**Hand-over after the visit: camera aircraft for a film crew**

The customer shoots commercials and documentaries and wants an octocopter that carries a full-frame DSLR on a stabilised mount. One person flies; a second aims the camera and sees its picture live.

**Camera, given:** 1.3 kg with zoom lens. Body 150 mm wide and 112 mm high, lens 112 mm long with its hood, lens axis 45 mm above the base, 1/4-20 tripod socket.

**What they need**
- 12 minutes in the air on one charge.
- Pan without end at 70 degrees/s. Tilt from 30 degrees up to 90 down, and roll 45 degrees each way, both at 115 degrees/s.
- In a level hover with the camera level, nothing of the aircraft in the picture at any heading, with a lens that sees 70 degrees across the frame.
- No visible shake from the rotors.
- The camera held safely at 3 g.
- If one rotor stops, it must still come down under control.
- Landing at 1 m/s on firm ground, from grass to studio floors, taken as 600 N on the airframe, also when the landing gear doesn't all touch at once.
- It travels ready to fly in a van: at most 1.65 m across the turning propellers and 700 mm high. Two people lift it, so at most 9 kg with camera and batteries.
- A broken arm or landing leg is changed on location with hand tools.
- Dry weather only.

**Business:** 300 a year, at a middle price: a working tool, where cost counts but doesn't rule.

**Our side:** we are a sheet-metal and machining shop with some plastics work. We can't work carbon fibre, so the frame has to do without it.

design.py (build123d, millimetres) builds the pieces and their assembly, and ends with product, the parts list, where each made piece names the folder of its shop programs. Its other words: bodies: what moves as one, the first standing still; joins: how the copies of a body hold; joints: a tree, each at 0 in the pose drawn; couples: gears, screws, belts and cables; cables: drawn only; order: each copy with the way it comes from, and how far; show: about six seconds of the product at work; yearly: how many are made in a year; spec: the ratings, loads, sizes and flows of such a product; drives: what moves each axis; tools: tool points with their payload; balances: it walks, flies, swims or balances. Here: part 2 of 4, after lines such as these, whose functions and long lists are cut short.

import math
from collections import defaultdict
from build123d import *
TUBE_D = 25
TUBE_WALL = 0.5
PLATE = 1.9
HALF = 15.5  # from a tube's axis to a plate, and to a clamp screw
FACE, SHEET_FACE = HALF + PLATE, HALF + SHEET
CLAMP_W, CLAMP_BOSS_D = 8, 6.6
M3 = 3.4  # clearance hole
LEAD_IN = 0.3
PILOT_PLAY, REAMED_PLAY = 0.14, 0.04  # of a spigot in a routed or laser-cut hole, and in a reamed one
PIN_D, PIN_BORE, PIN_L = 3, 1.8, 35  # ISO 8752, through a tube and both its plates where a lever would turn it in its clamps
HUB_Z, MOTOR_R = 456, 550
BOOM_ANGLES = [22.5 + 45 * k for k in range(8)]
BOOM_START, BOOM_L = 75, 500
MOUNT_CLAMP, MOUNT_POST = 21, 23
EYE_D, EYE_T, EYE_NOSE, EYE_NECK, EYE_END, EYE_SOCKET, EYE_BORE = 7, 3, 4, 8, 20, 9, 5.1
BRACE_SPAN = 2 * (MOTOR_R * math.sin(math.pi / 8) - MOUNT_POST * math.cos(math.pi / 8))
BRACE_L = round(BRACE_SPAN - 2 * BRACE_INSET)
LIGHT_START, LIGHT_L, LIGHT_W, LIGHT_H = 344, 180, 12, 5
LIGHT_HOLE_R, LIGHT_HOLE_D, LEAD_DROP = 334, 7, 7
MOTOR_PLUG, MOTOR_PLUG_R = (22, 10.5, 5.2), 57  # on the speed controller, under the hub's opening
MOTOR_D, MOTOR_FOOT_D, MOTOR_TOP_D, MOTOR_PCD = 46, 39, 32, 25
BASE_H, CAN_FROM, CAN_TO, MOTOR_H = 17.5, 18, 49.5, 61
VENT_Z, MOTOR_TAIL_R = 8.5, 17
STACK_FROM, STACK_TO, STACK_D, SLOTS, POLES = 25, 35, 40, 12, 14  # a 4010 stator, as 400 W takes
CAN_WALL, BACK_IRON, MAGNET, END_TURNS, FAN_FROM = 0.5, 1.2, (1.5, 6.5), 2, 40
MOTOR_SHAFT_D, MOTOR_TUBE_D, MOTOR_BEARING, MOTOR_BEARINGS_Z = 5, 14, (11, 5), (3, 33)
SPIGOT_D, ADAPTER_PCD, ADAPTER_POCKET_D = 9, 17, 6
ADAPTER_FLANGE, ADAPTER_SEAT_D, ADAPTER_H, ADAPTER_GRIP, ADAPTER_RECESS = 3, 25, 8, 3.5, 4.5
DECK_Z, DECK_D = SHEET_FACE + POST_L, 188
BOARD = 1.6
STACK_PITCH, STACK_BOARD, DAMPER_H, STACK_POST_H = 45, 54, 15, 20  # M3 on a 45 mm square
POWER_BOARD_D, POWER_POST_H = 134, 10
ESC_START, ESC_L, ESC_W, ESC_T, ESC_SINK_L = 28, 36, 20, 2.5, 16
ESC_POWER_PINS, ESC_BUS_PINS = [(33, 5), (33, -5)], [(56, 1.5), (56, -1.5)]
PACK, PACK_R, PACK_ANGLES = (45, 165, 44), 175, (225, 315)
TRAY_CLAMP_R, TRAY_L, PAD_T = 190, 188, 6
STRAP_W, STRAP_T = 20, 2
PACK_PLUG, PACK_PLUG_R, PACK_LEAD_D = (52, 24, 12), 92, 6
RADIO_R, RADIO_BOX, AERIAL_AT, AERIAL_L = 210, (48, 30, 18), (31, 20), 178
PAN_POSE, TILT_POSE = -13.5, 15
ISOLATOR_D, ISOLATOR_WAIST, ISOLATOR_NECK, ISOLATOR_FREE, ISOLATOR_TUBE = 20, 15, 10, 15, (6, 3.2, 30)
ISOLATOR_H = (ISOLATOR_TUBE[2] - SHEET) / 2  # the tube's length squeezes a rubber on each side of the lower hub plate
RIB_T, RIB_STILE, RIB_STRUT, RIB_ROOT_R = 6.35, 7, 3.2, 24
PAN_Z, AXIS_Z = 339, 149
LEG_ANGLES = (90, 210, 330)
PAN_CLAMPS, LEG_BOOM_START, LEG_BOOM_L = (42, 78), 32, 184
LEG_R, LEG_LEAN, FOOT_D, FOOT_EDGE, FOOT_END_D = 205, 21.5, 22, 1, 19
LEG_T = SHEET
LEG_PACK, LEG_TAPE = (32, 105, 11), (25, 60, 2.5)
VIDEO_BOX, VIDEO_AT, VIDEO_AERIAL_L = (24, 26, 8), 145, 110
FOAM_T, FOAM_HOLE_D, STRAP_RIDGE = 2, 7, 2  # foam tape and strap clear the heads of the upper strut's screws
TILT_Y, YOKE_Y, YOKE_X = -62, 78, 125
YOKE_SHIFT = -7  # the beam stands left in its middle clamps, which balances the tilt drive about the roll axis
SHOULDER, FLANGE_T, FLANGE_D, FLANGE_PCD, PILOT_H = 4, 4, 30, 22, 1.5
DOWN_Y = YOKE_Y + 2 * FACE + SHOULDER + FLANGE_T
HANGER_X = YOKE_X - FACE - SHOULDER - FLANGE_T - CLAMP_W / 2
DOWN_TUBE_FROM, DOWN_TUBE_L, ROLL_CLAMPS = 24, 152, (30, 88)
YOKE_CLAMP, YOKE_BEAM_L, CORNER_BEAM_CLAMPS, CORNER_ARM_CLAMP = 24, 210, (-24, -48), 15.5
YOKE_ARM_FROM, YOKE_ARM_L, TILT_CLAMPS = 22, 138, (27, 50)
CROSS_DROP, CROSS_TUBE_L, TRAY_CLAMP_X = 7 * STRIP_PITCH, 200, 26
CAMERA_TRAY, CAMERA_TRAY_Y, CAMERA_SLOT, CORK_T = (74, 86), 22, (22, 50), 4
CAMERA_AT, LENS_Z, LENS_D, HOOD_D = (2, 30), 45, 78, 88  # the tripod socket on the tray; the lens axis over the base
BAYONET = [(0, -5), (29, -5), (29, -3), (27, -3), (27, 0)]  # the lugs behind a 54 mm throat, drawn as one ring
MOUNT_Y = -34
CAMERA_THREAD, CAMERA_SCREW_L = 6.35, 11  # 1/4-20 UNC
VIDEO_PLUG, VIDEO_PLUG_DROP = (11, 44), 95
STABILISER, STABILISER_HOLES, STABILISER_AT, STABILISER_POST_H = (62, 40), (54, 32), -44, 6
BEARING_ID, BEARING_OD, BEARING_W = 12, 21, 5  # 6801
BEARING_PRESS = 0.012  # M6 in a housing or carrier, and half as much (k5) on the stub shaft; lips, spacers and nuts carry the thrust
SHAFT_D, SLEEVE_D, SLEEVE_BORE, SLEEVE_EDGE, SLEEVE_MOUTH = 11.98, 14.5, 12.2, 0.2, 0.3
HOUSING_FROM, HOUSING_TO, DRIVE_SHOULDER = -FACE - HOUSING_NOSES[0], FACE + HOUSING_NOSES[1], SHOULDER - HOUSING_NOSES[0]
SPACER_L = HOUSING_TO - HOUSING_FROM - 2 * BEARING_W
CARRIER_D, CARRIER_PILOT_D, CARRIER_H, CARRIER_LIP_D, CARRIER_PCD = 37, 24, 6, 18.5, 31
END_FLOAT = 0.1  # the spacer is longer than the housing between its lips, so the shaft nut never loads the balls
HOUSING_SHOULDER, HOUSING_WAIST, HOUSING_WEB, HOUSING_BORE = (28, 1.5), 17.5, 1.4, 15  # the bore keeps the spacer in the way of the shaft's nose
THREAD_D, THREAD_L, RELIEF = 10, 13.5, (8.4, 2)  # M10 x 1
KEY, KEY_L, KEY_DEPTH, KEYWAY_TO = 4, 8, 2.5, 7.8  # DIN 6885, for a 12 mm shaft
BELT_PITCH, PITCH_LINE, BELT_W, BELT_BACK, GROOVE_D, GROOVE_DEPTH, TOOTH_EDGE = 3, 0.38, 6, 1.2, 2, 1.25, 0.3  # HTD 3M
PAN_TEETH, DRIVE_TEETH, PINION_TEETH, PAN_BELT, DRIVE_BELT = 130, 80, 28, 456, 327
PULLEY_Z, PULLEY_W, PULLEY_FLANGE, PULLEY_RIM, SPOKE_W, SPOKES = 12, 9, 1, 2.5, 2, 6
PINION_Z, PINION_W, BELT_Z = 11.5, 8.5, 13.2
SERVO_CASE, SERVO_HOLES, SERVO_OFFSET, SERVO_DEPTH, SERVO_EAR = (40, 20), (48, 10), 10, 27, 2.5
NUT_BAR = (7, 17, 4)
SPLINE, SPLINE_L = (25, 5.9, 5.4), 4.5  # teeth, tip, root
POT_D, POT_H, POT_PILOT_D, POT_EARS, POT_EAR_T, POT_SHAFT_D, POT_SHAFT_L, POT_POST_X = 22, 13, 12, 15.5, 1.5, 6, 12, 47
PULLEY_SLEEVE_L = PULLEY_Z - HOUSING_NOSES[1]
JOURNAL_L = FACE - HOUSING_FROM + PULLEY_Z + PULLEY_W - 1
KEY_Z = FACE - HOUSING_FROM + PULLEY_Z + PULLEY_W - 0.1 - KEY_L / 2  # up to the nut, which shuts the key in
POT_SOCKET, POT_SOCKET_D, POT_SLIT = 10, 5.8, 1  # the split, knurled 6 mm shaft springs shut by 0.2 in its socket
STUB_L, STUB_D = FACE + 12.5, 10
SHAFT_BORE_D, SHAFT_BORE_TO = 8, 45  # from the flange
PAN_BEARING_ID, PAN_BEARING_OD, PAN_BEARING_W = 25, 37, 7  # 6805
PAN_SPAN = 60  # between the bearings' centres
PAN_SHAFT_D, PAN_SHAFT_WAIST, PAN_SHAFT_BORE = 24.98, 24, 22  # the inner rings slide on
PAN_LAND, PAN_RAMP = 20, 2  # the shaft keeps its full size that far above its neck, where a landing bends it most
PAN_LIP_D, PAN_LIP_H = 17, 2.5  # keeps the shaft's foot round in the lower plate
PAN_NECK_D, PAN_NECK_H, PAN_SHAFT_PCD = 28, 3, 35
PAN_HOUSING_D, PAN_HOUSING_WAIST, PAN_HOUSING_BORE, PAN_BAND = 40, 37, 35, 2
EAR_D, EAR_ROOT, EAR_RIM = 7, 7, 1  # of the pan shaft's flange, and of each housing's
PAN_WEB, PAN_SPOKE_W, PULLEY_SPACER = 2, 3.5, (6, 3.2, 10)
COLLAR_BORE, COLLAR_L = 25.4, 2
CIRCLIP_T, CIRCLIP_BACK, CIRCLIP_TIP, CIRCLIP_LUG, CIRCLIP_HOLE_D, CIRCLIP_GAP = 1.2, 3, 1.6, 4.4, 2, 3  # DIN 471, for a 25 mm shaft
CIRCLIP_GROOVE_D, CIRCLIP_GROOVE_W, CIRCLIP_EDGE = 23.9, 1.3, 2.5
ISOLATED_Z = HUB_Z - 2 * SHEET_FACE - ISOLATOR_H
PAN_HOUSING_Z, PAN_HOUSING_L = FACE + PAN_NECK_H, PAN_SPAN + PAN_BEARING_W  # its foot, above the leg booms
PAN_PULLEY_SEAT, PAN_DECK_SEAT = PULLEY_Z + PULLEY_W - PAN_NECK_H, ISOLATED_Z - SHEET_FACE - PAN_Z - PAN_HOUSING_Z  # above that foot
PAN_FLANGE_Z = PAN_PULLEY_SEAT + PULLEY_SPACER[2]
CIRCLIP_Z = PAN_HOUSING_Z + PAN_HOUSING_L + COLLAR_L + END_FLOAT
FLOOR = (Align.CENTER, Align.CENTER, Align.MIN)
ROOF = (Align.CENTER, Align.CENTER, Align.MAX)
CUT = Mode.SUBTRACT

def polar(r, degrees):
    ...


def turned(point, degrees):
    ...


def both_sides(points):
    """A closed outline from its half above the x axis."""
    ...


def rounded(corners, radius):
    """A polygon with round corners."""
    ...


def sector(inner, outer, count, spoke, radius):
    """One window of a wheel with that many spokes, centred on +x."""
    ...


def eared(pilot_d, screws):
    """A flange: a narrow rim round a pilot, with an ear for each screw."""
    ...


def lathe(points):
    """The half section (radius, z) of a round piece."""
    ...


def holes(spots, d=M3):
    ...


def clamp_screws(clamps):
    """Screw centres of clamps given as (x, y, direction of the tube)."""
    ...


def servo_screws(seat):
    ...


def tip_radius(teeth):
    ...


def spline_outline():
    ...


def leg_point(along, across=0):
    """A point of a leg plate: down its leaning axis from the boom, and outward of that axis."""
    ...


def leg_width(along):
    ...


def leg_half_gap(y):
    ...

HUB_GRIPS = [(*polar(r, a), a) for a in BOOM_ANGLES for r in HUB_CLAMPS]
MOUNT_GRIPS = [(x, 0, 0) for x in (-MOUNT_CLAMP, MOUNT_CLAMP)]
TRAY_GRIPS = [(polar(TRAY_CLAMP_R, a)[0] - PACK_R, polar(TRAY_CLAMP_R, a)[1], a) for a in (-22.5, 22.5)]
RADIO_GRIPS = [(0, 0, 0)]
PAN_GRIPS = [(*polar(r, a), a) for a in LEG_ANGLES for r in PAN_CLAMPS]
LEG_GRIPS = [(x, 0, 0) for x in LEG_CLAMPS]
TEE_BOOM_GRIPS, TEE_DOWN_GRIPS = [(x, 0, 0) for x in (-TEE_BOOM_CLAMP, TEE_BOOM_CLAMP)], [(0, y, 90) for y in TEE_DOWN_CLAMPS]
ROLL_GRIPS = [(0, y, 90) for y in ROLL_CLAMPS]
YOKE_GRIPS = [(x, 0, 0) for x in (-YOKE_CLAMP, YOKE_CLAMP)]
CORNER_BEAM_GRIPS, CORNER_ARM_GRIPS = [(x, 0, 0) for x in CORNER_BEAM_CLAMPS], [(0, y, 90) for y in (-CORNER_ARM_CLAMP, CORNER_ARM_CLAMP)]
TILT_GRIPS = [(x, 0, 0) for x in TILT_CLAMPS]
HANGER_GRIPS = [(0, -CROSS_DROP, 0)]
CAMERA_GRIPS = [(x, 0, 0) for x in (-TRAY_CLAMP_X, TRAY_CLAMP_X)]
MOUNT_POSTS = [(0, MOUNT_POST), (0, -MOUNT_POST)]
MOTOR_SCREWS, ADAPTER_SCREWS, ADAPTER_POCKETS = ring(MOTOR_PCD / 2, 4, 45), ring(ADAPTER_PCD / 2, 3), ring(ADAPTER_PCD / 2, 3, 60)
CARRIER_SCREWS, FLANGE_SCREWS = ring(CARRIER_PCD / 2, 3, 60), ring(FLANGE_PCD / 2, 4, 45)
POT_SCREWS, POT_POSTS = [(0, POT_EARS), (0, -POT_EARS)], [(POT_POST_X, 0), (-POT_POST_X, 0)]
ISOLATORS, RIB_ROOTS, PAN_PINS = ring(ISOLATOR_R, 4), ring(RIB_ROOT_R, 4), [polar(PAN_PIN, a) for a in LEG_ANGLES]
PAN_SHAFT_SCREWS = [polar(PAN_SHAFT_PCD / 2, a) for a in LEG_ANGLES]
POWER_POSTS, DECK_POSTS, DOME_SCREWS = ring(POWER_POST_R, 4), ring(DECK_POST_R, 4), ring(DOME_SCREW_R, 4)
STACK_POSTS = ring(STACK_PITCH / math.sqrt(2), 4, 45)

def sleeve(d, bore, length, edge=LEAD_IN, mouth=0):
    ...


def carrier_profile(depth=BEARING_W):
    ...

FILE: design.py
def housing_profile():
    """The outside from the shoulder's end up to the flange, and from the flange to the pulley's end; and the bearing seat at each end, from its mouth inward."""
    close, pilot, body, c = (CARRIER_PILOT_D - REAMED_PLAY) / 2, (CARRIER_PILOT_D - PILOT_PLAY) / 2, CARRIER_PILOT_D / 2, LEAD_IN
    shoulder, waist, bore, cup, flange = HOUSING_SHOULDER[0] / 2, HOUSING_WAIST / 2, HOUSING_BORE / 2, HOUSING_FROM + CARRIER_H + HOUSING_WEB, FACE - CARRIER_H
    near = [(close - c, HOUSING_FROM), (close, HOUSING_FROM + c), (close, -HALF), (shoulder, -HALF), (shoulder, HOUSING_SHOULDER[1] - HALF), (body, HOUSING_SHOULDER[1] - HALF),
            (body, cup), (waist, cup), (waist, flange)]
    far = [(pilot, HALF), (pilot, HOUSING_TO - c), (pilot - c, HOUSING_TO)]

    def seat(end, inward, floor):
        mouth = [(r, end + inward * depth) for r, depth in carrier_profile(BEARING_W + END_FLOAT / 2)[1][:-1]]
        return [*mouth, (CARRIER_LIP_D / 2, floor), (bore + c, floor), (bore, floor + inward * c)]

    return near, far, seat(HOUSING_FROM, 1, cup - HOUSING_WEB), seat(HOUSING_TO, -1, flange + HOUSING_WEB)


def make_bearing_housing():
    """Keeps both bearings of the roll or tilt pivot in line and wide apart. Its flange is screwed to the servo plate; the other plate closes on its shoulder."""
    near, far, near_seat, far_seat = housing_profile()
    with BuildPart() as part:
        revolve(lathe([*near, *far, *far_seat, *near_seat[::-1]]))
        with BuildSketch(Plane.XY.offset(FACE - CARRIER_H)):
            add(eared(CARRIER_PILOT_D, CARRIER_SCREWS))
            Circle(HOUSING_WAIST / 2, mode=CUT)
            holes(CARRIER_SCREWS, 3)
        extrude(amount=CARRIER_H - PLATE)
        with Locations((0, 0, FACE - CARRIER_H + HOUSING_WEB)):
            Cylinder(CARRIER_LIP_D / 2, CARRIER_H, align=FLOOR, mode=CUT)
    return part.part


def make_bearing_spacer():
    return sleeve(SLEEVE_D, SLEEVE_BORE, SPACER_L, SLEEVE_EDGE, SLEEVE_MOUTH)


def make_pulley_sleeve():
    return sleeve(SLEEVE_D, SLEEVE_BORE, PULLEY_SLEEVE_L, SLEEVE_EDGE, SLEEVE_MOUTH)


def make_pan_collar():
    """Keeps the circlip's lugs off the upper bearing's shield."""
    return sleeve(PAN_NECK_D, COLLAR_BORE, COLLAR_L, SLEEVE_EDGE)


def flange_profile(thickness, shoulder):
    """From the pilot's end to the face at z = 0 that bears on a bearing."""
    pilot, back, r = (BEARING_ID - PILOT_PLAY) / 2, -thickness - shoulder, FLANGE_D / 2
    neck = [(r, -shoulder), (SLEEVE_D / 2, -shoulder), (SLEEVE_D / 2, 0)]
    return [(pilot - LEAD_IN, back - PILOT_H), (pilot, back - PILOT_H + LEAD_IN), (pilot, back), (r, back), *neck]


def journal_profile(length):
    """A journal that ends in a relief and the thread for its nut."""
    r, relief, thread, end = SHAFT_D / 2, RELIEF[0] / 2, THREAD_D / 2, length + THREAD_L
    return [(r, 0), (r, length - LEAD_IN), (r - LEAD_IN, length), (relief, length), (relief, length + RELIEF[1]), (thread, length + RELIEF[1]), (thread, end - 0.7), (thread - 0.7, end)]


def stub_profile():
    r, neck = (BEARING_ID + BEARING_PRESS / 2) / 2, STUB_D / 2
    return [(r, 0), (r, BEARING_W), (neck, BEARING_W + 3), (neck, STUB_L - LEAD_IN), (neck - LEAD_IN, STUB_L)]


def flanged_shaft(shoulder, profile, bore_to):
    """A shaft that is hollow from its flange, with four tapped holes there, and a socket in its end for a potentiometer."""
    outside = flange_profile(FLANGE_T, shoulder) + profile
    with BuildPart() as part:
        revolve(lathe([(0, bore_to), (SHAFT_BORE_D / 2, bore_to), (SHAFT_BORE_D / 2, outside[0][1]), *outside, (0, outside[-1][1])]))
        with Locations((0, 0, outside[-1][1])):
            Cylinder(POT_SOCKET_D / 2, POT_SOCKET, align=ROOF, mode=CUT)
        with Locations(*[(x, y, -shoulder) for x, y in FLANGE_SCREWS]):
            Cylinder(1.5, FLANGE_T, align=ROOF, mode=CUT)
    return part.part


def make_drive_shaft():
    with BuildPart() as part:
        add(flanged_shaft(DRIVE_SHOULDER, journal_profile(JOURNAL_L), SHAFT_BORE_TO))
        with BuildSketch(Plane.YZ.offset(BEARING_ID / 2 - KEY_DEPTH)):
            with Locations((0, KEY_Z)):
                SlotOverall(KEY_L, KEY, rotation=90)
        extrude(amount=KEY, mode=CUT)
    return part.part


def make_stub_shaft():
    return flanged_shaft(SHOULDER, stub_profile(), BEARING_W)


def pan_shaft_profile():
    """Upward: the foot, from the lower pan plate to the flange; the neck, in the upper plate; and the journal, which is eased between its bearings."""
    close, shoulder, neck, c = (CARRIER_PILOT_D - REAMED_PLAY) / 2, HOUSING_SHOULDER[0] / 2, (PAN_NECK_D - PILOT_PLAY) / 2, LEAD_IN
    r, waist, low, high, end = PAN_SHAFT_D / 2, PAN_SHAFT_WAIST / 2, PAN_HOUSING_Z, PAN_HOUSING_Z + PAN_SPAN, CIRCLIP_Z + CIRCLIP_GROOVE_W + CIRCLIP_EDGE
    foot = [(close - c, -FACE), (close, c - FACE), (close, -HALF), (shoulder, -HALF), (shoulder, PAN_BAND - HALF), (waist, PAN_BAND - HALF), (waist, FACE - CARRIER_H)]
    journal = [(r, low), (r, low + PAN_LAND), (waist, low + PAN_LAND + PAN_RAMP), (waist, high - PAN_RAMP), (r, high), (r, end - c), (r - c, end)]
    return foot, [(neck, HALF), (neck, low - c), (neck - c, low)], journal


def make_pan_shaft():
    """Stands in both pan plates, which take a landing's moment as a pair of side forces; in flight the upper plate lies on its flange."""
    foot, neck, journal = pan_shaft_profile()
    with BuildPart() as part:
        revolve(lathe([(0, -FACE), *foot, (PAN_SHAFT_WAIST / 2, HALF), *neck, *journal, (0, journal[-1][1])]))
        with BuildSketch(Plane.XY.offset(FACE - CARRIER_H)):
            add(eared(PAN_NECK_D, PAN_SHAFT_SCREWS))
            holes(PAN_SHAFT_SCREWS, 3)
        extrude(amount=CARRIER_H - PLATE)
        Hole(PAN_LIP_D / 2)
        with Locations((0, 0, PAN_LIP_H - FACE)):
            Cylinder(PAN_SHAFT_BORE / 2, journal[-1][1] + FACE, align=FLOOR, mode=CUT)
        with BuildSketch(Plane.XY.offset(CIRCLIP_Z)):
            Circle(PAN_NECK_D / 2)
            Circle(CIRCLIP_GROOVE_D / 2, mode=CUT)
        extrude(amount=CIRCLIP_GROOVE_W, mode=CUT)
    return part.part


def pan_housing_profile():
    """The outside from the foot up to the flange, and from the top down to it; and one bearing seat from its mouth inward."""
    close, pilot, waist, c = (PAN_HOUSING_D - REAMED_PLAY) / 2, (PAN_HOUSING_D - PILOT_PLAY) / 2, PAN_HOUSING_WAIST / 2, LEAD_IN
    seat, bore, cup, top = (PAN_BEARING_OD - BEARING_PRESS) / 2, PAN_HOUSING_BORE / 2, PAN_BEARING_W + PAN_BAND, PAN_HOUSING_L
    pulley, plate = PAN_PULLEY_SEAT - PAN_WEB, PAN_DECK_SEAT + PAN_BAND
    lower = [(close - c, 0), (close, c), (close, cup), (waist, cup), (waist, pulley - c), (close - c, pulley - c), (close, pulley),
             (close, PAN_PULLEY_SEAT), (waist, PAN_PULLEY_SEAT), (waist, PAN_FLANGE_Z)]
    upper = [(pilot - c, top), (pilot, top - c), (pilot, top - cup), (waist, top - cup), (waist, plate), (pilot - c, plate), (pilot, plate - c), (pilot, PAN_DECK_SEAT)]
    return lower, upper, [(seat + c, 0), (seat, c), (seat, PAN_BEARING_W), (bore, PAN_BEARING_W)]


def make_pan_housing():
    """Passes through both plates of the isolated deck, whose ribs stand on its flange; a band below centres the pan pulley."""
    lower, upper, seat = pan_housing_profile()
    with BuildPart() as part:
        revolve(lathe([*lower, *upper[::-1], *[(r, PAN_HOUSING_L - z) for r, z in seat], *seat[::-1]]))
        with BuildSketch(Plane.XY.offset(PAN_FLANGE_Z)):
            add(eared(PAN_HOUSING_D, RIB_ROOTS))
            Circle(PAN_HOUSING_BORE / 2, mode=CUT)
            holes(RIB_ROOTS)
        extrude(amount=PAN_DECK_SEAT - PAN_FLANGE_Z)
    return part.part


def groove_radius(teeth):
    return tip_radius(teeth) - GROOVE_DEPTH + GROOVE_D / 2


def tooth_arcs(teeth, count):
    """Clockwise round that many grooves from +x: the end of each arc and its radius, which is positive in a hollow."""
    tip, g, r = tip_radius(teeth), groove_radius(teeth), GROOVE_D / 2
    half = math.degrees(math.acos((g**2 + (tip - TOOTH_EDGE) ** 2 - (r + TOOTH_EDGE) ** 2) / (2 * g * (tip - TOOTH_EDGE))))
    x, y = polar(tip - TOOTH_EDGE, half)
    x, y = g + (x - g) * r / (r + TOOTH_EDGE), y * r / (r + TOOTH_EDGE)
    groove = [(polar(tip, half), -tip), ((x, y), -TOOTH_EDGE), ((x, -y), r), (polar(tip, -half), -TOOTH_EDGE)]
    return [(*turned(end, -360 * (k + 0.5) / teeth), radius) for k in range(count) for end, radius in groove]


def toothed(teeth, width):
    """A pulley blank: the flange stands on z = 0, the teeth on it."""
    with BuildPart() as part:
        Cylinder(tip_radius(teeth) + 2, PULLEY_FLANGE, align=FLOOR)
        with BuildSketch(Plane.XY.offset(PULLEY_FLANGE)):
            with BuildLine():
                arcs = tooth_arcs(teeth, teeth)
                for (*start, _), (*end, radius) in zip(arcs[-1:] + arcs, arcs):
                    RadiusArc(start, end, -radius)
            make_face()
        extrude(amount=width - PULLEY_FLANGE)
    return part.part


def pulley_window(teeth):
    hub, spoke = (RIB_ROOT_R + EAR_D / 2, PAN_SPOKE_W) if teeth == PAN_TEETH else (11, SPOKE_W)
    return sector(hub, tip_radius(teeth) - PULLEY_RIM, SPOKES, spoke, 3.5)


def spoked(teeth, bore):
    with BuildPart() as part:
        add(toothed(teeth, PULLEY_W))
        with BuildSketch():
            Circle(bore / 2)
            with PolarLocations(0, SPOKES):
                add(pulley_window(teeth))
        extrude(amount=PULLEY_W, mode=CUT)
    return part.part


def make_pan_pulley():
    """Dished inside its rim, down to a thin web."""
    with BuildPart() as part:
        add(spoked(PAN_TEETH, PAN_HOUSING_D))
        with Locations((0, 0, PAN_WEB)):
            Cylinder(tip_radius(PAN_TEETH) - PULLEY_RIM, PULLEY_W, align=FLOOR, mode=CUT)
        with Locations(*RIB_ROOTS):
            Cylinder(M3 / 2, PULLEY_W, align=FLOOR, mode=CUT)
    return part.part


def make_drive_pulley():
    with BuildPart() as part:
        add(spoked(DRIVE_TEETH, BEARING_ID))
        Box(KEYWAY_TO, KEY, PULLEY_W, align=(Align.MIN, Align.CENTER, Align.MIN), mode=CUT)
    return part.part


def make_pinion():
    """Broached for the servo's 25-tooth spline."""
    with BuildPart() as part:
        add(toothed(PINION_TEETH, PINION_W))
        with BuildSketch():
            Polygon(*spline_outline(), align=None)
        extrude(amount=PINION_W, mode=CUT)
    return part.part


def make_servo_nut_bar():
    """Lies on a servo's ear and takes its two screws, which come from behind the plate, clear of the belt."""
    with BuildPart() as part:
        Box(*NUT_BAR, align=ROOF)
        with GridLocations(0, SERVO_HOLES[1], 1, 2):
            Cylinder(1.5, NUT_BAR[2], align=ROOF, mode=CUT)
    return part.part


# ================================================================ bought: screws and small parts
def socket_screw(d, length, button=False):
    head, high, key = (5.7, 1.65, 2) if button else (5.5, 3, 2.5)
    crown = [(head / 2, 0.3), (0.42 * head, 0.6 * high), (0.24 * head, high)] if button else [(head / 2, 0.9 * high), (0.45 * head, high)]
    with BuildPart() as part:
        revolve(lathe([(0, -length), (0.38 * d, -length), (d / 2, 0.12 * d - length), (d / 2, 0), (head / 2, 0), *crown, (0, high)]))
        with BuildSketch(Plane.XY.offset(high)):
            RegularPolygon(key / 2, 6, major_radius=False)
        extrude(amount=-0.55 * high, mode=CUT)
    return part.part


def make_pinion_screw():
    with BuildPart() as part:
        with Locations((0, 0, 0.7)):
            add(socket_screw(3, 10.7, button=True))
        Cylinder(3.45, 0.7, align=FLOOR)
    return part.part


def hex_nut(d, flats, high, collar=0):
    with BuildPart() as part:
        with BuildSketch():
            RegularPolygon(flats / 2, 6, major_radius=False)
        extrude(amount=high)
        if collar:
            with Locations((0, 0, high)):
                Cone(0.47 * flats, 0.4 * flats, collar, align=FLOOR)
        Cylinder(d / 2, high + collar, align=FLOOR, mode=CUT)
    return part.part


def plain_ring(d, bore, length):
    with BuildPart() as part:
        Cylinder(d / 2, length, align=FLOOR)
        Cylinder(bore / 2, length, align=FLOOR, mode=CUT)
    return part.part


def standoff(length, rubber=False):
    """A stud of M3 x 6 below z = 0, and a tapped hole in the top."""
    with BuildPart() as part:
        with BuildSketch():
            Circle(4) if rubber else RegularPolygon(2.75, 6, major_radius=False)
        extrude(amount=length)
        Cylinder(1.5, 6, align=ROOF)
        with Locations((0, 0, length)):
            Cylinder(1.5, min(6, length - 1), align=ROOF, mode=CUT)
    return part.part


def isolator(neck):
    """One rubber of a captive mount, with its face for the hub plate on z = 0. Its far end is drawn 0.3 into what squeezes it."""
    r, h, bore = ISOLATOR_D / 2, ISOLATOR_H + 0.3, ISOLATOR_TUBE[0] / 2 - 0.1
    foot = [(bore, -neck), (ISOLATOR_NECK / 2 + 0.1, -neck), (ISOLATOR_NECK / 2 + 0.1, 0)] if neck else [(bore, 0)]
    with BuildPart() as part:
        revolve(lathe([*foot, (r, 0), (r, 2), (ISOLATOR_WAIST / 2, h / 2), (r, h - 2), (r, h), (bore, h)]))
    return part.part


def make_spring_pin():
    """Drawn sprung shut, 0.04 over its holes."""
    with BuildPart() as part:
        add(sleeve(PIN_D + 0.04, PIN_BORE, PIN_L))
        Box(PIN_D, 0.2, PIN_L, align=(Align.MIN, Align.CENTER, Align.MIN), mode=CUT)
    return part.part


def make_circlip():
    """Drawn as it sits in its groove."""
    r = CIRCLIP_GROOVE_D / 2
    with BuildPart() as part:
        with BuildSketch():
            with Locations(((CIRCLIP_TIP - CIRCLIP_BACK) / 2, 0)):
                Circle(r + (CIRCLIP_BACK + CIRCLIP_TIP) / 2)
            RectangleRounded(r + CIRCLIP_LUG - 1, CIRCLIP_GAP + 2 * CIRCLIP_LUG, 2, align=(Align.MIN, Align.CENTER))
            Circle(r, mode=CUT)
            Rectangle(2 * r, CIRCLIP_GAP, align=(Align.MIN, Align.CENTER), mode=CUT)
            holes([(r + CIRCLIP_TIP, side * (CIRCLIP_GAP + CIRCLIP_LUG) / 2) for side in (-1, 1)], CIRCLIP_HOLE_D)
        extrude(amount=CIRCLIP_T)
    return part.part


def make_pack_plug():
    """Two single-pole pairs side by side, of opposite gender."""
    length, width, d = PACK_PLUG
    with BuildPart() as part:
        with BuildSketch(Plane.YZ):
            with Locations((0, d / 2)):
                SlotOverall(width, d)
        extrude(amount=length / 2, both=True)
    return part.part


def make_tube_cap():
    """Pushed into a tube's end from +z, over the thin sawn edge."""
    r = TUBE_D / 2 - TUBE_WALL
    with BuildPart() as part:
        revolve(lathe([(0, 1), (r + TUBE_WALL, 1), (r + TUBE_WALL, 0), (r + 0.2, 0), (r + 0.2, -3), (r - 0.4, -4), (r - 1.2, -4), (r - 1.2, 0), (0, 0)]))
    return part.part


def make_boom_grommet():
    """The same cap on a boom's outer end, pierced low down and slit to the rim, so that it goes round the motor's lead."""
    with BuildPart() as part:
        add(make_tube_cap())
        with Locations((0, -LEAD_DROP)):
            Cylinder(2.5, 4, mode=CUT)
            Box(0.4, TUBE_D, 10, align=(Align.CENTER, Align.MAX, Align.CENTER), mode=CUT)
    return part.part


def make_light_grommet():
    """Lines the hole where a light's lead leaves its boom; the flange lies on z = 0."""
    r = LIGHT_HOLE_D / 2
    with BuildPart() as part:
        revolve(lathe([(r - 1, 0.8), (r + 0.5, 0.8), (r + 1, 0), (r + 0.1, 0), (r + 0.1, -1.2), (r - 0.3, -1.6), (r - 1, -1.6)]))
    return part.part


def make_key():
    with BuildPart() as part:
        with BuildSketch():
            SlotOverall(KEY_L, KEY)
        extrude(amount=KEY)
    return part.part


def make_camera_screw():
    with BuildPart() as part:
        with BuildSketch():
            Circle(9)
            with PolarLocations(9.4, 12):
                Circle(1.2, mode=CUT)
        extrude(amount=6)
        Cylinder(CAMERA_THREAD / 2, CAMERA_SCREW_L, align=ROOF)
    return part.part


def case(length, width, height, edge=2):
    with BuildPart() as part:
        Box(length, width, height, align=FLOOR)
        fillet(part.edges(), edge)
    return part.part


# ================================================================ bought: the outrunner
def make_motor_base():
    foot, r, tube_r, seat, top = MOTOR_FOOT_D / 2, MOTOR_D / 2, MOTOR_TUBE_D / 2, MOTOR_BEARING[0] / 2, MOTOR_BEARINGS_Z[1] + MOTOR_BEARING[1]
    low = MOTOR_BEARINGS_Z[0] + MOTOR_BEARING[1]
    with BuildPart() as part:
        revolve(lathe([(seat, 0), (foot, 0), (foot, 2), (r - 1.5, 5), (r, 13), (r, BASE_H), (r - 1, BASE_H), (r - 1, 13), (r - 2.5, 5.4), (foot - 1.4, 2), (tube_r, 2), (tube_r, top),
                       (seat, top), (seat, MOTOR_BEARINGS_Z[1]), (seat - 0.5, MOTOR_BEARINGS_Z[1]), (seat - 0.5, low), (seat, low)]))
        for angle in range(0, 360, 60):
            with BuildSketch(Plane.YZ.rotated((0, 0, angle)).offset(r - 6)):
                with Locations((0, VENT_Z)):
                    SlotOverall(15, 6)
            extrude(amount=8, mode=CUT)
        with PolarLocations(MOTOR_PCD / 2 + 1, 4):
            Cylinder(4, 2, align=FLOOR, mode=CUT)
        with Locations(*MOTOR_SCREWS):
            Cylinder(3, 5.5, align=FLOOR)
            Cylinder(1.5, 5.5, align=FLOOR, mode=CUT)
    return part.part


def make_motor_stator():
    r = STACK_D / 2
    with BuildPart() as part:
        with BuildSketch(Plane.XY.offset(STACK_FROM)):
            Circle(r)
            with PolarLocations(0, SLOTS, 180 / SLOTS):
                Polygon(*both_sides([(r + 1, 1), (r - 1, 1), (r - 2, 3.6), (9.5, 1.4)])[::-1], align=None, mode=CUT)
            Circle(MOTOR_TUBE_D / 2, mode=CUT)
        extrude(amount=STACK_TO - STACK_FROM)
    return part.part


def make_motor_winding():
    with BuildPart() as part:
        with BuildSketch(Plane.XY.offset(STACK_FROM - END_TURNS)):
            with PolarLocations(0, SLOTS):
                Polygon(*both_sides([(STACK_D / 2 - 2.6, 3), (10.6, 2.2)])[::-1], align=None)
        extrude(amount=STACK_TO - STACK_FROM + 2 * END_TURNS)
        with Locations((0, 0, STACK_FROM - END_TURNS - 1)):
            add(plain_ring(30, 27, 1.5))
        with Locations((MOTOR_TAIL_R, 0, VENT_Z - 2.5)):
            Box(3, 5, STACK_FROM - VENT_Z + 1, align=(Align.MAX, Align.CENTER, Align.MIN))
        add(make_motor_stator(), mode=CUT)
    return part.part


def make_motor_can():
    with BuildPart() as part:
        with Locations((0, 0, CAN_FROM)):
            add(plain_ring(MOTOR_D, MOTOR_D - 2 * CAN_WALL, CAN_TO - CAN_FROM))
        with Locations((0, 0, STACK_FROM - 1)):
            add(plain_ring(MOTOR_D, MOTOR_D - 2 * BACK_IRON, STACK_TO - STACK_FROM + 2))
        with BuildSketch(Plane.XY.offset(STACK_FROM)):
            with PolarLocations(MOTOR_D / 2 - BACK_IRON, POLES):
                Rectangle(*MAGNET, align=(Align.MAX, Align.CENTER))
        extrude(amount=STACK_TO - STACK_FROM)
    return part.part

def make_motor_bell():
    """The cap, whose three ribs reach down into the can as a fan, with the steel shaft, which a ring retains under the lower bearing."""
    r, shaft, top, low = MOTOR_D / 2, MOTOR_SHAFT_D / 2 - 0.02, MOTOR_TOP_D / 2, MOTOR_BEARINGS_Z[0] - 0.1
    high, under, spigot = MOTOR_BEARINGS_Z[1] + MOTOR_BEARING[1] + 0.1, MOTOR_H - 1.5, SPIGOT_D / 2 - 0.02
    with BuildPart() as part:
        revolve(lathe([(0, 1), (shaft, 1), (shaft, low - 0.8), (3.5, low - 0.8), (3.5, low), (shaft, low), (shaft, high), (3.5, high), (4.5, under), (top - 0.7, under), (top, MOTOR_H - 3.5),
                       (r - 1, CAN_TO + 1.5), (r - 1, CAN_TO), (r, CAN_TO), (r, CAN_TO + 2), (top + 1, MOTOR_H - 3), (top, MOTOR_H), (spigot, MOTOR_H), (spigot, MOTOR_H + 1.6), (0, MOTOR_H + 1.6)]))
        for angle in range(0, 360, 60):
            with BuildSketch(Plane.YZ.rotated((0, 0, angle + 30)).offset(top - 3)):
                with Locations((0, MOTOR_H - 4)):
                    SlotOverall(11, 4)
            extrude(amount=8, mode=CUT)
        with Locations((0, 0, FAN_FROM)):
            with PolarLocations(3, 3):
                Box(top - 4, 0.8, under - FAN_FROM, align=(Align.MIN, Align.CENTER, Align.MIN))
        with Locations(*[(x, y, MOTOR_H) for x, y in ADAPTER_SCREWS]):
            Cylinder(2.8, 6, align=ROOF)
            Cylinder(1.5, 5.5, align=ROOF, mode=CUT)
    return part.part


# ================================================================ bought: servo, potentiometer, belts
def make_servo_case():
    """The output is on the z axis, and the underside of the ears on z = 0."""
    with BuildPart() as part:
        with BuildSketch(Plane.XY.offset(-SERVO_DEPTH)):
            with Locations((-SERVO_OFFSET, 0)):
                RectangleRounded(*SERVO_CASE, 2)
        extrude(amount=SERVO_DEPTH + 9)
        with BuildSketch():
            with Locations((-SERVO_OFFSET, 0)):
                RectangleRounded(SERVO_HOLES[0] + 7, SERVO_CASE[1] - 1, 2)
            holes(servo_screws(Pos()))
        extrude(amount=SERVO_EAR)
        Cylinder(7, PINION_Z - 0.6, align=FLOOR)
        Cylinder(4.03, PINION_Z, align=FLOOR, mode=CUT)
    return part.part


def make_servo_output():
    with BuildPart() as part:
        with BuildSketch(Plane.XY.offset(PINION_Z)):
            Polygon(*spline_outline(), align=None)
        extrude(amount=SPLINE_L)
        with Locations((0, 0, PINION_Z)):
            Cylinder(4, PINION_Z - 0.1, align=ROOF)
        with Locations((0, 0, PINION_Z + SPLINE_L)):
            Cylinder(1.5, 7, align=ROOF, mode=CUT)
    return part.part


def make_potentiometer_case():
    with BuildPart() as part:
        Cylinder(POT_D / 2, POT_H, align=FLOOR)
        fillet(part.edges().sort_by(Axis.Z)[-1], 2)
        with BuildSketch():
            SlotCenterToCenter(2 * POT_EARS, 8, rotation=90)
            holes(POT_SCREWS)
        extrude(amount=POT_EAR_T)
        Cylinder(POT_PILOT_D / 2 - 0.05, PLATE, align=ROOF)
        Cylinder(POT_SHAFT_D / 2 + 0.03, 16, mode=CUT)
    return part.part


def make_potentiometer_shaft():
    """Its split, knurled end is drawn sprung shut, 0.08 over its socket; the knurl is left plain."""
    with BuildPart() as part:
        with Locations((0, 0, -PLATE - POT_SHAFT_L)):
            Cylinder(POT_SOCKET_D / 2 + 0.04, POT_SOCKET, align=FLOOR)
            Box(POT_SLIT, POT_SHAFT_D, POT_SOCKET - 2, align=FLOOR, mode=CUT)
        with Locations((0, 0, POT_SOCKET - PLATE - POT_SHAFT_L)):
            Cylinder(POT_SHAFT_D / 2, POT_SHAFT_L - POT_SOCKET + PLATE + 7.9, align=FLOOR)
    return part.part


def belt(teeth, distance):
    """Round a pulley at the origin and a pinion on +x; the belt's own teeth are left off."""
    lean = math.degrees(math.acos((tip_radius(teeth) - tip_radius(PINION_TEETH)) / distance))
    with BuildPart() as part:
        with BuildSketch():
            for more, mode in ((BELT_BACK, Mode.ADD), (0, CUT)):
                big, small = tip_radius(teeth) + more, tip_radius(PINION_TEETH) + more
                (ax, ay), (bx, by) = polar(big, lean), polar(small, lean)
                with BuildLine():
                    ThreePointArc((ax, ay), (-big, 0), (ax, -ay))
                    Line((ax, -ay), (distance + bx, -by))
                    ThreePointArc((distance + bx, -by), (distance + small, 0), (distance + bx, by))
                    Line((distance + bx, by), (ax, ay))
                make_face(mode=mode)
        extrude(amount=BELT_W)
    return part.part


# ================================================================ bought: electronics, packs, straps
def make_speed_controller():
    """Soldered into the distribution board by its four pins; x runs out from the hub's centre."""
    with BuildPart() as part:
        with Locations((ESC_START + ESC_L / 2, 0, 0)):
            Box(ESC_L, ESC_W, ESC_T, align=FLOOR)
        with Locations((ESC_START + ESC_SINK_L / 2 + 1, 0, ESC_T)):
            Box(ESC_SINK_L, ESC_W - 2, 3.5, align=FLOOR)
            with GridLocations(0, 4, 1, 5):
                Box(ESC_SINK_L, 1, 12, align=FLOOR)
        with Locations(*ESC_POWER_PINS):
            Cylinder(1, BOARD + 1, align=ROOF)
        with Locations(*ESC_BUS_PINS):
            Cylinder(0.4, BOARD + 1, align=ROOF)
    return part.part


def stack_board(blocks):
    """A square board with its chips and sockets, given as (x, y, length, width, height)."""
    with BuildPart() as part:
        with BuildSketch():
            RectangleRounded(STACK_BOARD, STACK_BOARD, 3)
            holes(STACK_POSTS, 3.2)
        extrude(amount=BOARD)
        for x, y, *size in blocks:
            with Locations((x, y, BOARD)):
                Box(*size, align=FLOOR)
    return part.part


def make_flight_controller():
    return stack_board([(0, 0, 12, 12, 1.5), (0, 22, 16, 7, 7), (-22, 0, 7, 16, 7), (22, 0, 7, 22, 7), (0, -21, 24, 8, 9), (-11, -10, 7, 7, 12), (11, 10, 6, 6, 4)])


def make_navigation_board():
    return stack_board([(0, 0, 14, 14, 1.5), (22, 0, 7, 22, 7), (-22, 0, 7, 12, 7), (0, -19, 15, 14, 3), (0, 18, 12, 12, 10)])


def make_video_plug():
    r, length = VIDEO_PLUG[0] / 2, VIDEO_PLUG[1]
    with BuildPart() as part:
        revolve(lathe([(0, 0), (2.5, 0), (r, 10), (r, length / 2 - 0.5), (r - 1, length / 2), (r, length / 2 + 0.5), (r, length - 10), (2.5, length), (0, length)]))
    return part.part


def make_light_strip():
    with BuildPart() as part:
        with BuildSketch(Plane.YZ):
            with Locations((0, TUBE_D / 2 + LIGHT_H)):
                RectangleRounded(LIGHT_W, 2 * LIGHT_H, 3, align=(Align.CENTER, Align.MAX))
            Circle(TUBE_D / 2, mode=CUT)
        extrude(amount=LIGHT_L)
    return part.part


def whip(length):
    with BuildPart() as part:
        revolve(lathe([(0, 0), (3.5, 0), (3.5, 10), (1.6, 16), (1.6, length - 14), (2.2, length - 13), (2.2, length - 1), (1.2, length), (0, length)]))
    return part.part


def make_pilot_receiver():
    with BuildPart() as part:
        with Locations((RADIO_BOX[0] / 2 + 5, 0, -RADIO_BOX[2])):
            add(case(*RADIO_BOX))
        with Locations((*AERIAL_AT, 4 - RADIO_BOX[2])):
            Box(9, 12, 8, align=FLOOR)
            with Locations((0, 0, 8)):
                add(whip(AERIAL_L - 8))
    return part.part


def make_video_transmitter():
    with BuildPart() as part:
        add(case(*VIDEO_BOX, 1))
        with Locations((0, -9, VIDEO_BOX[2])):
            add(whip(VIDEO_AERIAL_L))
    return part.part


def make_pack_strap():
    high = PLATE + PAD_T + PACK[2]
    with BuildPart() as part:
        with BuildSketch(Plane.XZ):
            with Locations((0, high / 2)):
                RectangleRounded(PACK[0] + 2 * STRAP_T, high + 2 * STRAP_T, STRAP_T)
                Rectangle(PACK[0], high, mode=CUT)
        extrude(amount=STRAP_W / 2, both=True)
    return part.part


def foam_tape(size, y):
    """Punched for a screw's head, so that what it carries lies flat and clear of the head."""
    with BuildPart() as part:
        add(case(*size[:2], FOAM_T, 0.5))
        with Locations((0, y)):
            Cylinder(FOAM_HOLE_D / 2, FOAM_T, align=FLOOR, mode=CUT)
    return part.part


def leg_strap(along, outside=0, ridge=0):
    """A band round both plates of a leg and its pack, which stands that far outside the left one. It rises to a ridge over a screw in the right one."""

    def section(at, more):
        half = max(leg_width(at), LEG_PACK[0]) / 2 + more
        (ax, ay), (bx, by) = leg_point(at, -half), leg_point(at, half)
        az, bz = (leg_half_gap(y) + LEG_T + 0.01 + more for y in (ay, by))
        over_screw = [(*leg_point(at), -(az + bz) / 2 - ridge)] if ridge else []
        return Face(Wire.make_polygon([(ax, ay, az + outside), (bx, by, bz + outside), (bx, by, -bz), *over_screw, (ax, ay, -az)]))

    with BuildPart() as part:
        loft([section(along + s * STRAP_W / 2, 1.5 * STRAP_T) for s in (-1, 1)])
        loft([section(along + s * STRAP_W / 2, 0) for s in (-1, 1)], mode=CUT)
    return part.part


# ================================================================ bought: the camera; the tripod socket is the origin, the lens looks along -y
def make_camera_body():
    with BuildPart() as prism:
        for z, y, width, depth, corner in ((66, -2, 78, 62, 14), (92, -2, 62, 62, 14), (103, -1, 46, 54, 12), (108, 2, 28, 36, 9)):
            with BuildSketch(Plane.XY.offset(z)):
                with Locations((0, y)):
                    RectangleRounded(width, depth, corner)
        loft()
    with BuildPart() as throat:
        revolve(lathe([*BAYONET, (0, 0)]))
    with BuildPart() as part:
        with BuildSketch():
            add(rounded([(66, -22), (66, 28), (-84, 28), (-84, -44), (-52, -44), (-46, -22)], 9))
        extrude(amount=100)
        with BuildSketch(Plane.XZ):
            add(rounded([(-90, -20), (72, -20), (72, 70), (52, 86), (-56, 88), (-90, 70)], 14))
        extrude(amount=60, both=True, mode=Mode.INTERSECT)
        with BuildSketch(Plane.YZ):
            add(rounded([(34, -20), (34, 76), (18, 92), (-14, 92), (-50, 64), (-50, -20)], 10))
        extrude(amount=100, both=True, mode=Mode.INTERSECT)
        add(prism.part)
        with Locations(Pos(0, MOUNT_Y, LENS_Z) * Rot(90, 0, 0)):
            Cylinder(37, 14, align=ROOF)
            add(throat.part, mode=CUT)
        with Locations((0, 6, 107)):
            Box(20, 19, 5, align=FLOOR)
        with Locations((0, 28, 86)):
            add(case(34, 14, 18, 3))
        with Locations((48, 4, 80)):
            Cylinder(11, 14, align=FLOOR)
        with Locations((-66, -32, 70)):
            Cylinder(5, 11, align=FLOOR)
        with Locations((12, 28, 14)):
            Box(66, 1.6, 50, align=FLOOR, mode=CUT)
        with Locations((-46, 28, 34)):
            Cylinder(14, 5, rotation=(90, 0, 0))
        Cylinder(CAMERA_THREAD / 2, 7, align=FLOOR, mode=CUT)
    return part.part


def make_lens():
    """Along z from its bayonet: zoom ring, focus ring, a lip that retains the glass, and a petal hood."""
    r, hood = LENS_D / 2, HOOD_D / 2
    with BuildPart() as part:
        revolve(lathe([*BAYONET, (r - 6, 0), (r - 2, 8), (r - 2, 16), (r, 17), (r, 35), (r - 1.5, 36), (r - 1.5, 50), (r, 51), (r, 66), (r - 1, 67), (r - 1, 72), (hood - 2, 73),
                       (hood, 84), (hood, 112), (hood - 1.6, 112), (hood - 1.6, 85), (r - 7, 80), (r - 7, 76), (r - 5, 76), (r - 5, 74), (0, 74)]))
        with Locations((0, 0, 132)):
            with PolarLocations(hood, 4, 45):
                Cylinder(36, 30, rotation=(0, 90, 0), mode=CUT)
        for z, length in ((19, 14), (53, 11)):
            with BuildSketch(Plane.XY.offset(z)):
                with PolarLocations(r, 36):
                    Rectangle(1.4, 2)
            extrude(amount=length, mode=CUT)
    return part.part


def make_lens_glass():
    with BuildPart() as part:
        with BuildSketch(Plane.XZ):
            with BuildLine():
                Polyline((0, 81), (0, 74), (LENS_D / 2 - 5, 74), (LENS_D / 2 - 5, 76), (LENS_D / 2 - 7, 76))
                TangentArc((0, 81), (LENS_D / 2 - 7, 76), tangent=(1, 0))
            make_face()
        revolve(axis=Axis.Z)
    return part.part


# ================================================================ where each copy sits, and the order in which it goes on
PLACES, BODIES, JOINS = defaultdict(list), defaultdict(list), []
FLIP = Rot(180, 0, 0)
UP, DOWN = (0, 0, 1), (0, 0, -1)


def point(frame, *at):
    return [round(v, 3) for v in (frame * Pos(*at)).position]


def way(frame, direction):
    return [round(v, 6) for v in (frame * Pos(*direction)).position - frame.position]


def spots(frame, points, z, turn=Rot()):
    return [frame * Pos(*tuple(p)[:2], z) * turn for p in points]


class Bench:
    """A group that is built aside, step by step."""

    def __init__(self, name, body):
        self.name, self.body, self.steps = name, body, []

    def place(self, piece, at, body=None):
        PLACES[piece].append(at)
        BODIES[body or self.body].append(name := f"{piece}-{len(PLACES[piece])}")
        return name

    def step(self, names, direction, travel):
        self.steps.append({"put": names, "from": direction, "travel": travel} if self.steps else {"put": names})
        return names

    def fit(self, piece, places, travel=20, side=UP, body=None):
        """Copies that come on together from that side of their own frame."""
        return self.step([self.place(piece, at, body) for at in places], way(places[0], side), travel)

    def slip(self, piece, at, *path):
        """One copy that takes several moves, given from its place outward."""
        self.steps.append({"put": (names := [self.place(piece, at)]), "path": list(path)})
        return names

    def wind(self, piece, at):
        self.steps.append({"put": [name := self.place(piece, at)], "in_place": "wound"})
        return name

    def take(self, groups, direction, travel):
        self.steps[:0] = [{"group": group.name, "steps": group.steps} for group in groups]
        self.step([f"@{group.name}" for group in groups], direction, travel)

    def screw(self, screw, places):
        return self.fit(screw, places, int(screw.rpartition("x")[2]) + 2)

    def bolt(self, screw, frame, points, top, bottom):
        """Screws with their heads at top and locknuts at bottom."""
        self.screw(screw, spots(frame, points, top))
        self.fit("Locknut M3", spots(frame, points, bottom, FLIP), 10)

    def pin(self, frame, points, tubes, z=0):
        """Spring pins, pressed through a pair of plates and the tube between them while the clamps are still slack."""
        join("press", self.fit("Spring pin", spots(frame, points, z - PIN_L / 2), PIN_L + 2), tubes)

    def lay(self, piece, places, side, travel):
        """Tubes with their clamps already on them."""
        tubes = [clamped(piece, at, self.body) for at in places]
        self.take(tubes, side, travel)
        return [bench.tube[0] for bench in tubes]


def join(kind, these, those):
    """Joins each of these to its share of those."""
    JOINS.extend([name, those[k * len(those) // len(these)], kind] for k, name in enumerate(these))


def tape(these, those):
    join("glue", these, those)  # double-sided tape, which peels off when the unit is changed


def clamp_seats(frames, grips, piece="Tube clamp"):
    return [(piece, frame * Pos(x, y) * Rot(0, 0, a)) for frame in frames for x, y, a in grips]


def clamped(piece, at, body):
    """A tube, and the clamps on its axis, each slid on from the nearer end. Tubes that carry no lead are capped."""
    bench, length = Bench(f"{piece.lower()} {len(PLACES[piece]) + 1}", body), TUBES[piece]
    bench.tube = bench.fit(piece, [at])
    along = [(p.X, clamp, seat) for clamp, seat in CLAMPS if 0 < (p := (at.inverse() * seat).position).X < length and math.hypot(p.Y, p.Z) < 0.1]
    for x, clamp, seat in sorted(along, key=lambda found: abs(found[0] - length / 2)):
        end, travel = (-1, x) if x < length / 2 else (1, length - x)
        join("clamp", bench.step([bench.place(clamp, seat)], way(at, (end, 0, 0)), round(travel) + CLAMP_W), bench.tube)
    if piece != "Boom":
        for end in (at * LEFTWARD, at * Pos(length, 0, 0) * RIGHTWARD):
            join("press", bench.fit("Tube cap", [end], 8), bench.tube)
    return bench


def press_bearing(bench, seat, shaft_body, into, bearing="Bearing"):
    outer, inner = bench.place(f"{bearing} outer ring", seat), bench.place(f"{bearing} inner ring", seat, shaft_body)
    bench.step([outer, inner], way(seat, DOWN), 8)
    join("press", [outer], into)
    return inner


def pivot_plate(axis, body, shaft_body, piece, frame, servo):
    """A servo plate with its servo and its housing, whose two bearings shut the spacer in."""
    bench = Bench(f"{axis} pivot", body)
    housing = bench.fit("Bearing housing", [frame])
    press_bearing(bench, frame * Pos(0, 0, HOUSING_FROM), shaft_body, housing)
    bench.fit("Bearing spacer", [frame * Pos(0, 0, HOUSING_FROM + BEARING_W)], 46, body=shaft_body)
    press_bearing(bench, frame * Pos(0, 0, HOUSING_TO) * FLIP, shaft_body, housing)
    bench.fit(piece, [frame * Pos(0, 0, HALF)], 16)
    bench.screw("Button screw M3x6", spots(frame, CARRIER_SCREWS, FACE))
    fit_servo(bench, axis, frame * Pos(0, 0, FACE) * servo)
    return bench


def fit_servo(bench, axis, seat):
    """The servo and its pinion, on the outer face of a plate."""
    rotor = f"{axis} pinion"
    unit = bench.step([bench.place("Servo case", seat), bench.place("Servo output", seat, rotor)], way(seat, UP), SERVO_DEPTH + 3)
    bench.fit("Servo nut bar", [seat * Pos(side * SERVO_HOLES[0] / 2 - SERVO_OFFSET, 0, SERVO_EAR + NUT_BAR[2]) for side in (-1, 1)], 8)
    bench.screw("Screw M3x8", spots(seat, servo_screws(Pos())[::3], -PLATE, FLIP))
    pinion = bench.fit("Pinion", [seat * Pos(0, 0, PINION_Z)], 8, body=rotor)
    bench.fit("Pinion screw", [seat * Pos(0, 0, PINION_Z + PINION_W)], 12, body=rotor)
    SERVOS[axis] = {"unit": unit, "pinion": pinion[0], "seat": seat, "on": bench.body}


def fit_belt(bench, axis, piece, frame, servo, side=UP):
    """An endless belt goes on from the side without a flange, before the other wheel shuts it in."""
    angle = math.degrees(math.atan2(servo.position.Y, servo.position.X))
    SERVOS[axis]["belt"] = bench.fit(piece, [frame * Pos(0, 0, FACE + BELT_Z) * Rot(0, 0, angle)], 25, side, SERVOS[axis]["on"])[0]


def tension(bench, axis):
    """With both wheels on, the servo is drawn along its slots, and its other two screws lock it."""
    servo = SERVOS[axis]
    bench.fit("Screw M3x8", spots(servo["seat"], servo_screws(Pos())[1:3], -PLATE, FLIP), 10, body=servo["on"])


def fit_pulley(bench, axis, body, frame):
    """Sleeve, key, pulley and nut on a drive shaft that stands out of its bearings."""
    bench.fit("Pulley sleeve", [frame * Pos(0, 0, HOUSING_TO)], 36, body=body)
    bench.fit("Key", [frame * Pos(BEARING_ID / 2 - KEY_DEPTH, 0, HOUSING_FROM + KEY_Z) * Rot(0, 90, 0)], 4, body=body)
    SERVOS[axis]["pulley"] = bench.fit("Drive pulley", [frame * Pos(0, 0, FACE + PULLEY_Z + PULLEY_W) * FLIP], 25, DOWN, body)[0]
    bench.fit("Shaft nut", [frame * Pos(0, 0, FACE + PULLEY_Z + PULLEY_W)], 15, body=body)
    tension(bench, axis)


def fit_potentiometer(bench, seat, body, shaft):
    unit = bench.step([bench.place("Potentiometer case", seat), bench.place("Potentiometer shaft", seat, body)], way(seat, UP), 16)
    join("press", unit[1:], shaft)
    bench.bolt("Screw M3x8", seat, POT_SCREWS, POT_EAR_T, -PLATE)


SERVOS, ROTORS = {}, []
ROTOR_HANDS = [("Right-hand adapter", "Anticlockwise propeller", "Propeller washer", "Right-hand nut"),  # drag tightens each nut
               ("Left-hand adapter", "Clockwise propeller", "Propeller washer", "Left-hand nut")]
HUB = Pos(0, 0, HUB_Z)
BOOMS = [HUB * Rot(0, 0, a) for a in BOOM_ANGLES]
MOUNTS = [boom * Pos(MOTOR_R, 0, 0) for boom in BOOMS]
POWER_BOARD = HUB * Pos(0, 0, POWER_POST_H - HALF)
DECK = HUB * Pos(0, 0, DECK_Z + PLATE)
TRAYS = [HUB * Rot(0, 0, a) * Pos(PACK_R, 0, 0) for a in PACK_ANGLES]
RADIO = BOOMS[3] * Pos(RADIO_R, 0, 0)
ISOLATED = Pos(0, 0, ISOLATED_Z)
GIMBAL = Rot(0, 0, PAN_POSE)
PAN = GIMBAL * Pos(0, 0, PAN_Z)
PAN_HOUSING = Pos(0, 0, PAN_Z + PAN_HOUSING_Z)
LEGS = [PAN * Rot(0, 0, a) * Pos(LEG_R, 0, 0) * Rot(90, 0, 0) for a in LEG_ANGLES]
REARWARD, RIGHTWARD, LEFTWARD = (Location(Plane((0, 0, 0), x, z)) for x, z in (((-1, 0, 0), (0, 1, 0)), ((0, 1, 0), (1, 0, 0)), ((0, 1, 0), (-1, 0, 0))))
TEE = PAN * Pos(0, DOWN_Y, 0) * RIGHTWARD
STABILISER_SEAT = TEE * Pos(0, STABILISER_AT, SHEET_FACE + STABILISER_POST_H)
ROLL = GIMBAL * Pos(0, DOWN_Y, AXIS_Z) * REARWARD
YOKE = GIMBAL * Pos(0, YOKE_Y, AXIS_Z)
SHIFTED = GIMBAL * Pos(YOKE_SHIFT, 0, 0)
TILT_RIGHT, TILT_LEFT = SHIFTED * Pos(YOKE_X, TILT_Y, AXIS_Z) * RIGHTWARD, SHIFTED * Pos(-YOKE_X, TILT_Y, AXIS_Z) * LEFTWARD
CRADLE = SHIFTED * Pos(0, TILT_Y, AXIS_Z) * Rot(TILT_POSE, 0, 0)
CAMERA_SEAT = CRADLE * Pos(0, 0, -CROSS_DROP)
CAMERA = CAMERA_SEAT * Pos(*CAMERA_AT, FACE + CORK_T)
VIDEO_PLUG_SEAT = SHIFTED * Pos(YOKE_X, TILT_Y, AXIS_Z - VIDEO_PLUG_DROP)
YOKE_MIDDLE, CORNERS = YOKE * REARWARD, [YOKE * Pos(YOKE_SHIFT, 0, 0) * Rot(0, 0, a) * Pos(YOKE_X, 0, 0) for a in (0, 180)]
HANGERS = [CRADLE * Pos(x, 0, 0) * Rot(90, 0, 0) for x in (-HANGER_X, HANGER_X)]
TUBES = {"Boom": BOOM_L, "Leg boom": LEG_BOOM_L, "Down tube": DOWN_TUBE_L, "Yoke beam": YOKE_BEAM_L, "Yoke arm": YOKE_ARM_L, "Cross tube": CROSS_TUBE_L}
CLAMPS = [
    *clamp_seats([HUB], HUB_GRIPS), *clamp_seats(MOUNTS, MOUNT_GRIPS), *clamp_seats(TRAYS, TRAY_GRIPS, "White tube clamp"), *clamp_seats([RADIO], RADIO_GRIPS),
    *clamp_seats([PAN], PAN_GRIPS), *clamp_seats(LEGS, LEG_GRIPS), *clamp_seats([TEE], TEE_BOOM_GRIPS + TEE_DOWN_GRIPS), *clamp_seats([ROLL], ROLL_GRIPS),
    *clamp_seats([YOKE_MIDDLE], YOKE_GRIPS), *clamp_seats(CORNERS, CORNER_BEAM_GRIPS + CORNER_ARM_GRIPS), *clamp_seats([TILT_RIGHT, TILT_LEFT], TILT_GRIPS),
    *clamp_seats(HANGERS, HANGER_GRIPS), *clamp_seats([CAMERA_SEAT], CAMERA_GRIPS),
]


# Torques count above the running torque of each locknut, which the driver reads first: clamp screws 0.4 N m (670 N), and again after a day,
# when the nylon has settled; shaft nuts 4 N m. Propeller nuts take 1.5 N m, belts 15 N a span.
def build_hub(craft):
    plate = craft.fit("Lower hub plate", [HUB * Pos(0, 0, -SHEET_FACE)])
    bushes = craft.fit("Isolator", spots(HUB, ISOLATORS, -SHEET_FACE, FLIP), 5)
    tubes = craft.fit("Isolator tube", spots(HUB, ISOLATORS, -SHEET_FACE - ISOLATOR_H), ISOLATOR_TUBE[2], DOWN)
    join("press", bushes, plate)
    join("press", tubes, bushes)
    join("press", craft.fit("Isolator ring", spots(HUB, ISOLATORS, -HALF), ISOLATOR_FREE + 1), tubes)
    craft.fit("Standoff 10", spots(HUB, POWER_POSTS, -HALF), 8)
    craft.fit("Locknut M3", spots(HUB, POWER_POSTS, -SHEET_FACE, FLIP), 8)
    booms = craft.lay("Boom", [boom * Pos(BOOM_START, 0, 0) for boom in BOOMS], UP, 35)
    lid = Bench("upper hub plate", "airframe")
    plate = lid.fit("Upper hub plate", [HUB * Pos(0, 0, HALF)])
    lid.fit("Post", spots(HUB, DECK_POSTS, SHEET_FACE), 5)
    lid.screw("Button screw M3x8", spots(HUB, DECK_POSTS, HALF, FLIP))
    craft.take([lid], UP, 20)
    craft.bolt("Screw M3x40", HUB * FLIP, clamp_screws(HUB_GRIPS), SHEET_FACE, -SHEET_FACE)
    board = Bench("power board", "airframe")  # it goes in and comes out through the upper plate, with the booms left clamped
    bare = board.fit("Distribution board", [POWER_BOARD])
    controllers = board.fit("Speed controller", [POWER_BOARD * Rot(0, 0, a) * Pos(0, 0, BOARD) for a in BOOM_ANGLES], 6)
    join("solder", controllers, bare)
    craft.take([board], UP, 60)
    craft.screw("Button screw M3x6", spots(POWER_BOARD, POWER_POSTS, BOARD))
    tape(craft.fit("Pack plug", [HUB * Rot(0, 0, a) * Pos(PACK_PLUG_R, 0, SHEET_FACE) for a in PACK_ANGLES]), plate)  # only the sockets are taped; plugs and sockets are one piece
    join("glue", craft.fit("Light strip", [boom * Pos(LIGHT_START, 0, 0) for boom in BOOMS]), booms)
    join("press", craft.fit("Light grommet", [boom * Pos(LIGHT_HOLE_R, 0, TUBE_D / 2) for boom in BOOMS], 5), booms)
    return booms, controllers


def build_motors(craft, booms, controllers):
    """The eight lower plates rest on one flat jig table while their clamps are tightened, which sets the motors upright."""
    groups = []
    for k, mount in enumerate(MOUNTS):
        bench, rotor, face = Bench(f"motor {k + 1}", "airframe"), f"rotor {k + 1}", mount * Pos(0, 0, SHEET_FACE)
        bench.fit("Motor plate", [mount * Pos(0, 0, HALF)])
        bench.fit("Post", spots(mount, MOUNT_POSTS, -HALF), 5, DOWN)
        bench.screw("Button screw M3x8", spots(mount, MOUNT_POSTS, SHEET_FACE))
        fixed = [bench.place(piece, face) for piece in ("Motor base", "Motor stator", "Motor winding")]
        fixed += [bench.place("Motor bearing", face * Pos(0, 0, z)) for z in MOTOR_BEARINGS_Z]
        moving = [bench.place(piece, face, rotor) for piece in ("Motor bell", "Motor can")]
        bench.step(fixed + moving, UP, 10)
        bench.screw("Button screw M3x6", spots(mount, MOTOR_SCREWS, HALF, FLIP))
        bench.body = rotor
        bench.fit(ROTOR_HANDS[k % 2][0], [face * Pos(0, 0, MOTOR_H)], 5)
        bench.screw("Screw M3x8", spots(face, ADAPTER_SCREWS, MOTOR_H + ADAPTER_GRIP))
        ROTORS.append((rotor, fixed[0], moving[0]))
        groups.append(bench)
    craft.take(groups, UP, 40)
    craft.fit("Brace plate", [mount * Pos(0, 0, -FACE) for mount in MOUNTS], 10, DOWN)
    craft.bolt("Screw M3x40", Pos(0, 0, HUB_Z), [point(mount, *p) for mount in MOUNTS for p in clamp_screws(MOUNT_GRIPS)], SHEET_FACE, -FACE)
    plugs = craft.fit("Motor plug", [POWER_BOARD * Rot(0, 0, a) * Pos(MOTOR_PLUG_R, 0, BOARD + ESC_T) for a in BOOM_ANGLES], 25)
    join("solder", plugs, controllers)  # the socket; the plug comes down the boom on the motor's lead. The pair is one piece
    for boom, name in zip(BOOMS, booms):
        join("press", craft.fit("Boom grommet", [boom * Pos(BOOM_START + BOOM_L, 0, 0) * RIGHTWARD], 8), [name])
    braces = []
    for k, mount in enumerate(MOUNTS):
        bench, start = Bench(f"brace {k + 1}", "airframe"), mount * Pos(0, MOUNT_POST, -FACE - EYE_T / 2) * Rot(0, 0, 112.5)
        rod = bench.fit("Brace", [start * Pos((BRACE_SPAN - BRACE_L) / 2, 0, 0)])
        for end in (start, start * Pos(BRACE_SPAN, 0, 0) * Rot(0, 0, 180)):
            join("glue", bench.fit("Brace eye", [end * RIGHTWARD], 12, DOWN), rod)
        braces.append(bench)
    craft.take(braces, DOWN, 15)
    craft.screw("Screw M3x12", [at for mount in MOUNTS for at in spots(mount, MOUNT_POSTS, -FACE - EYE_T, FLIP)])
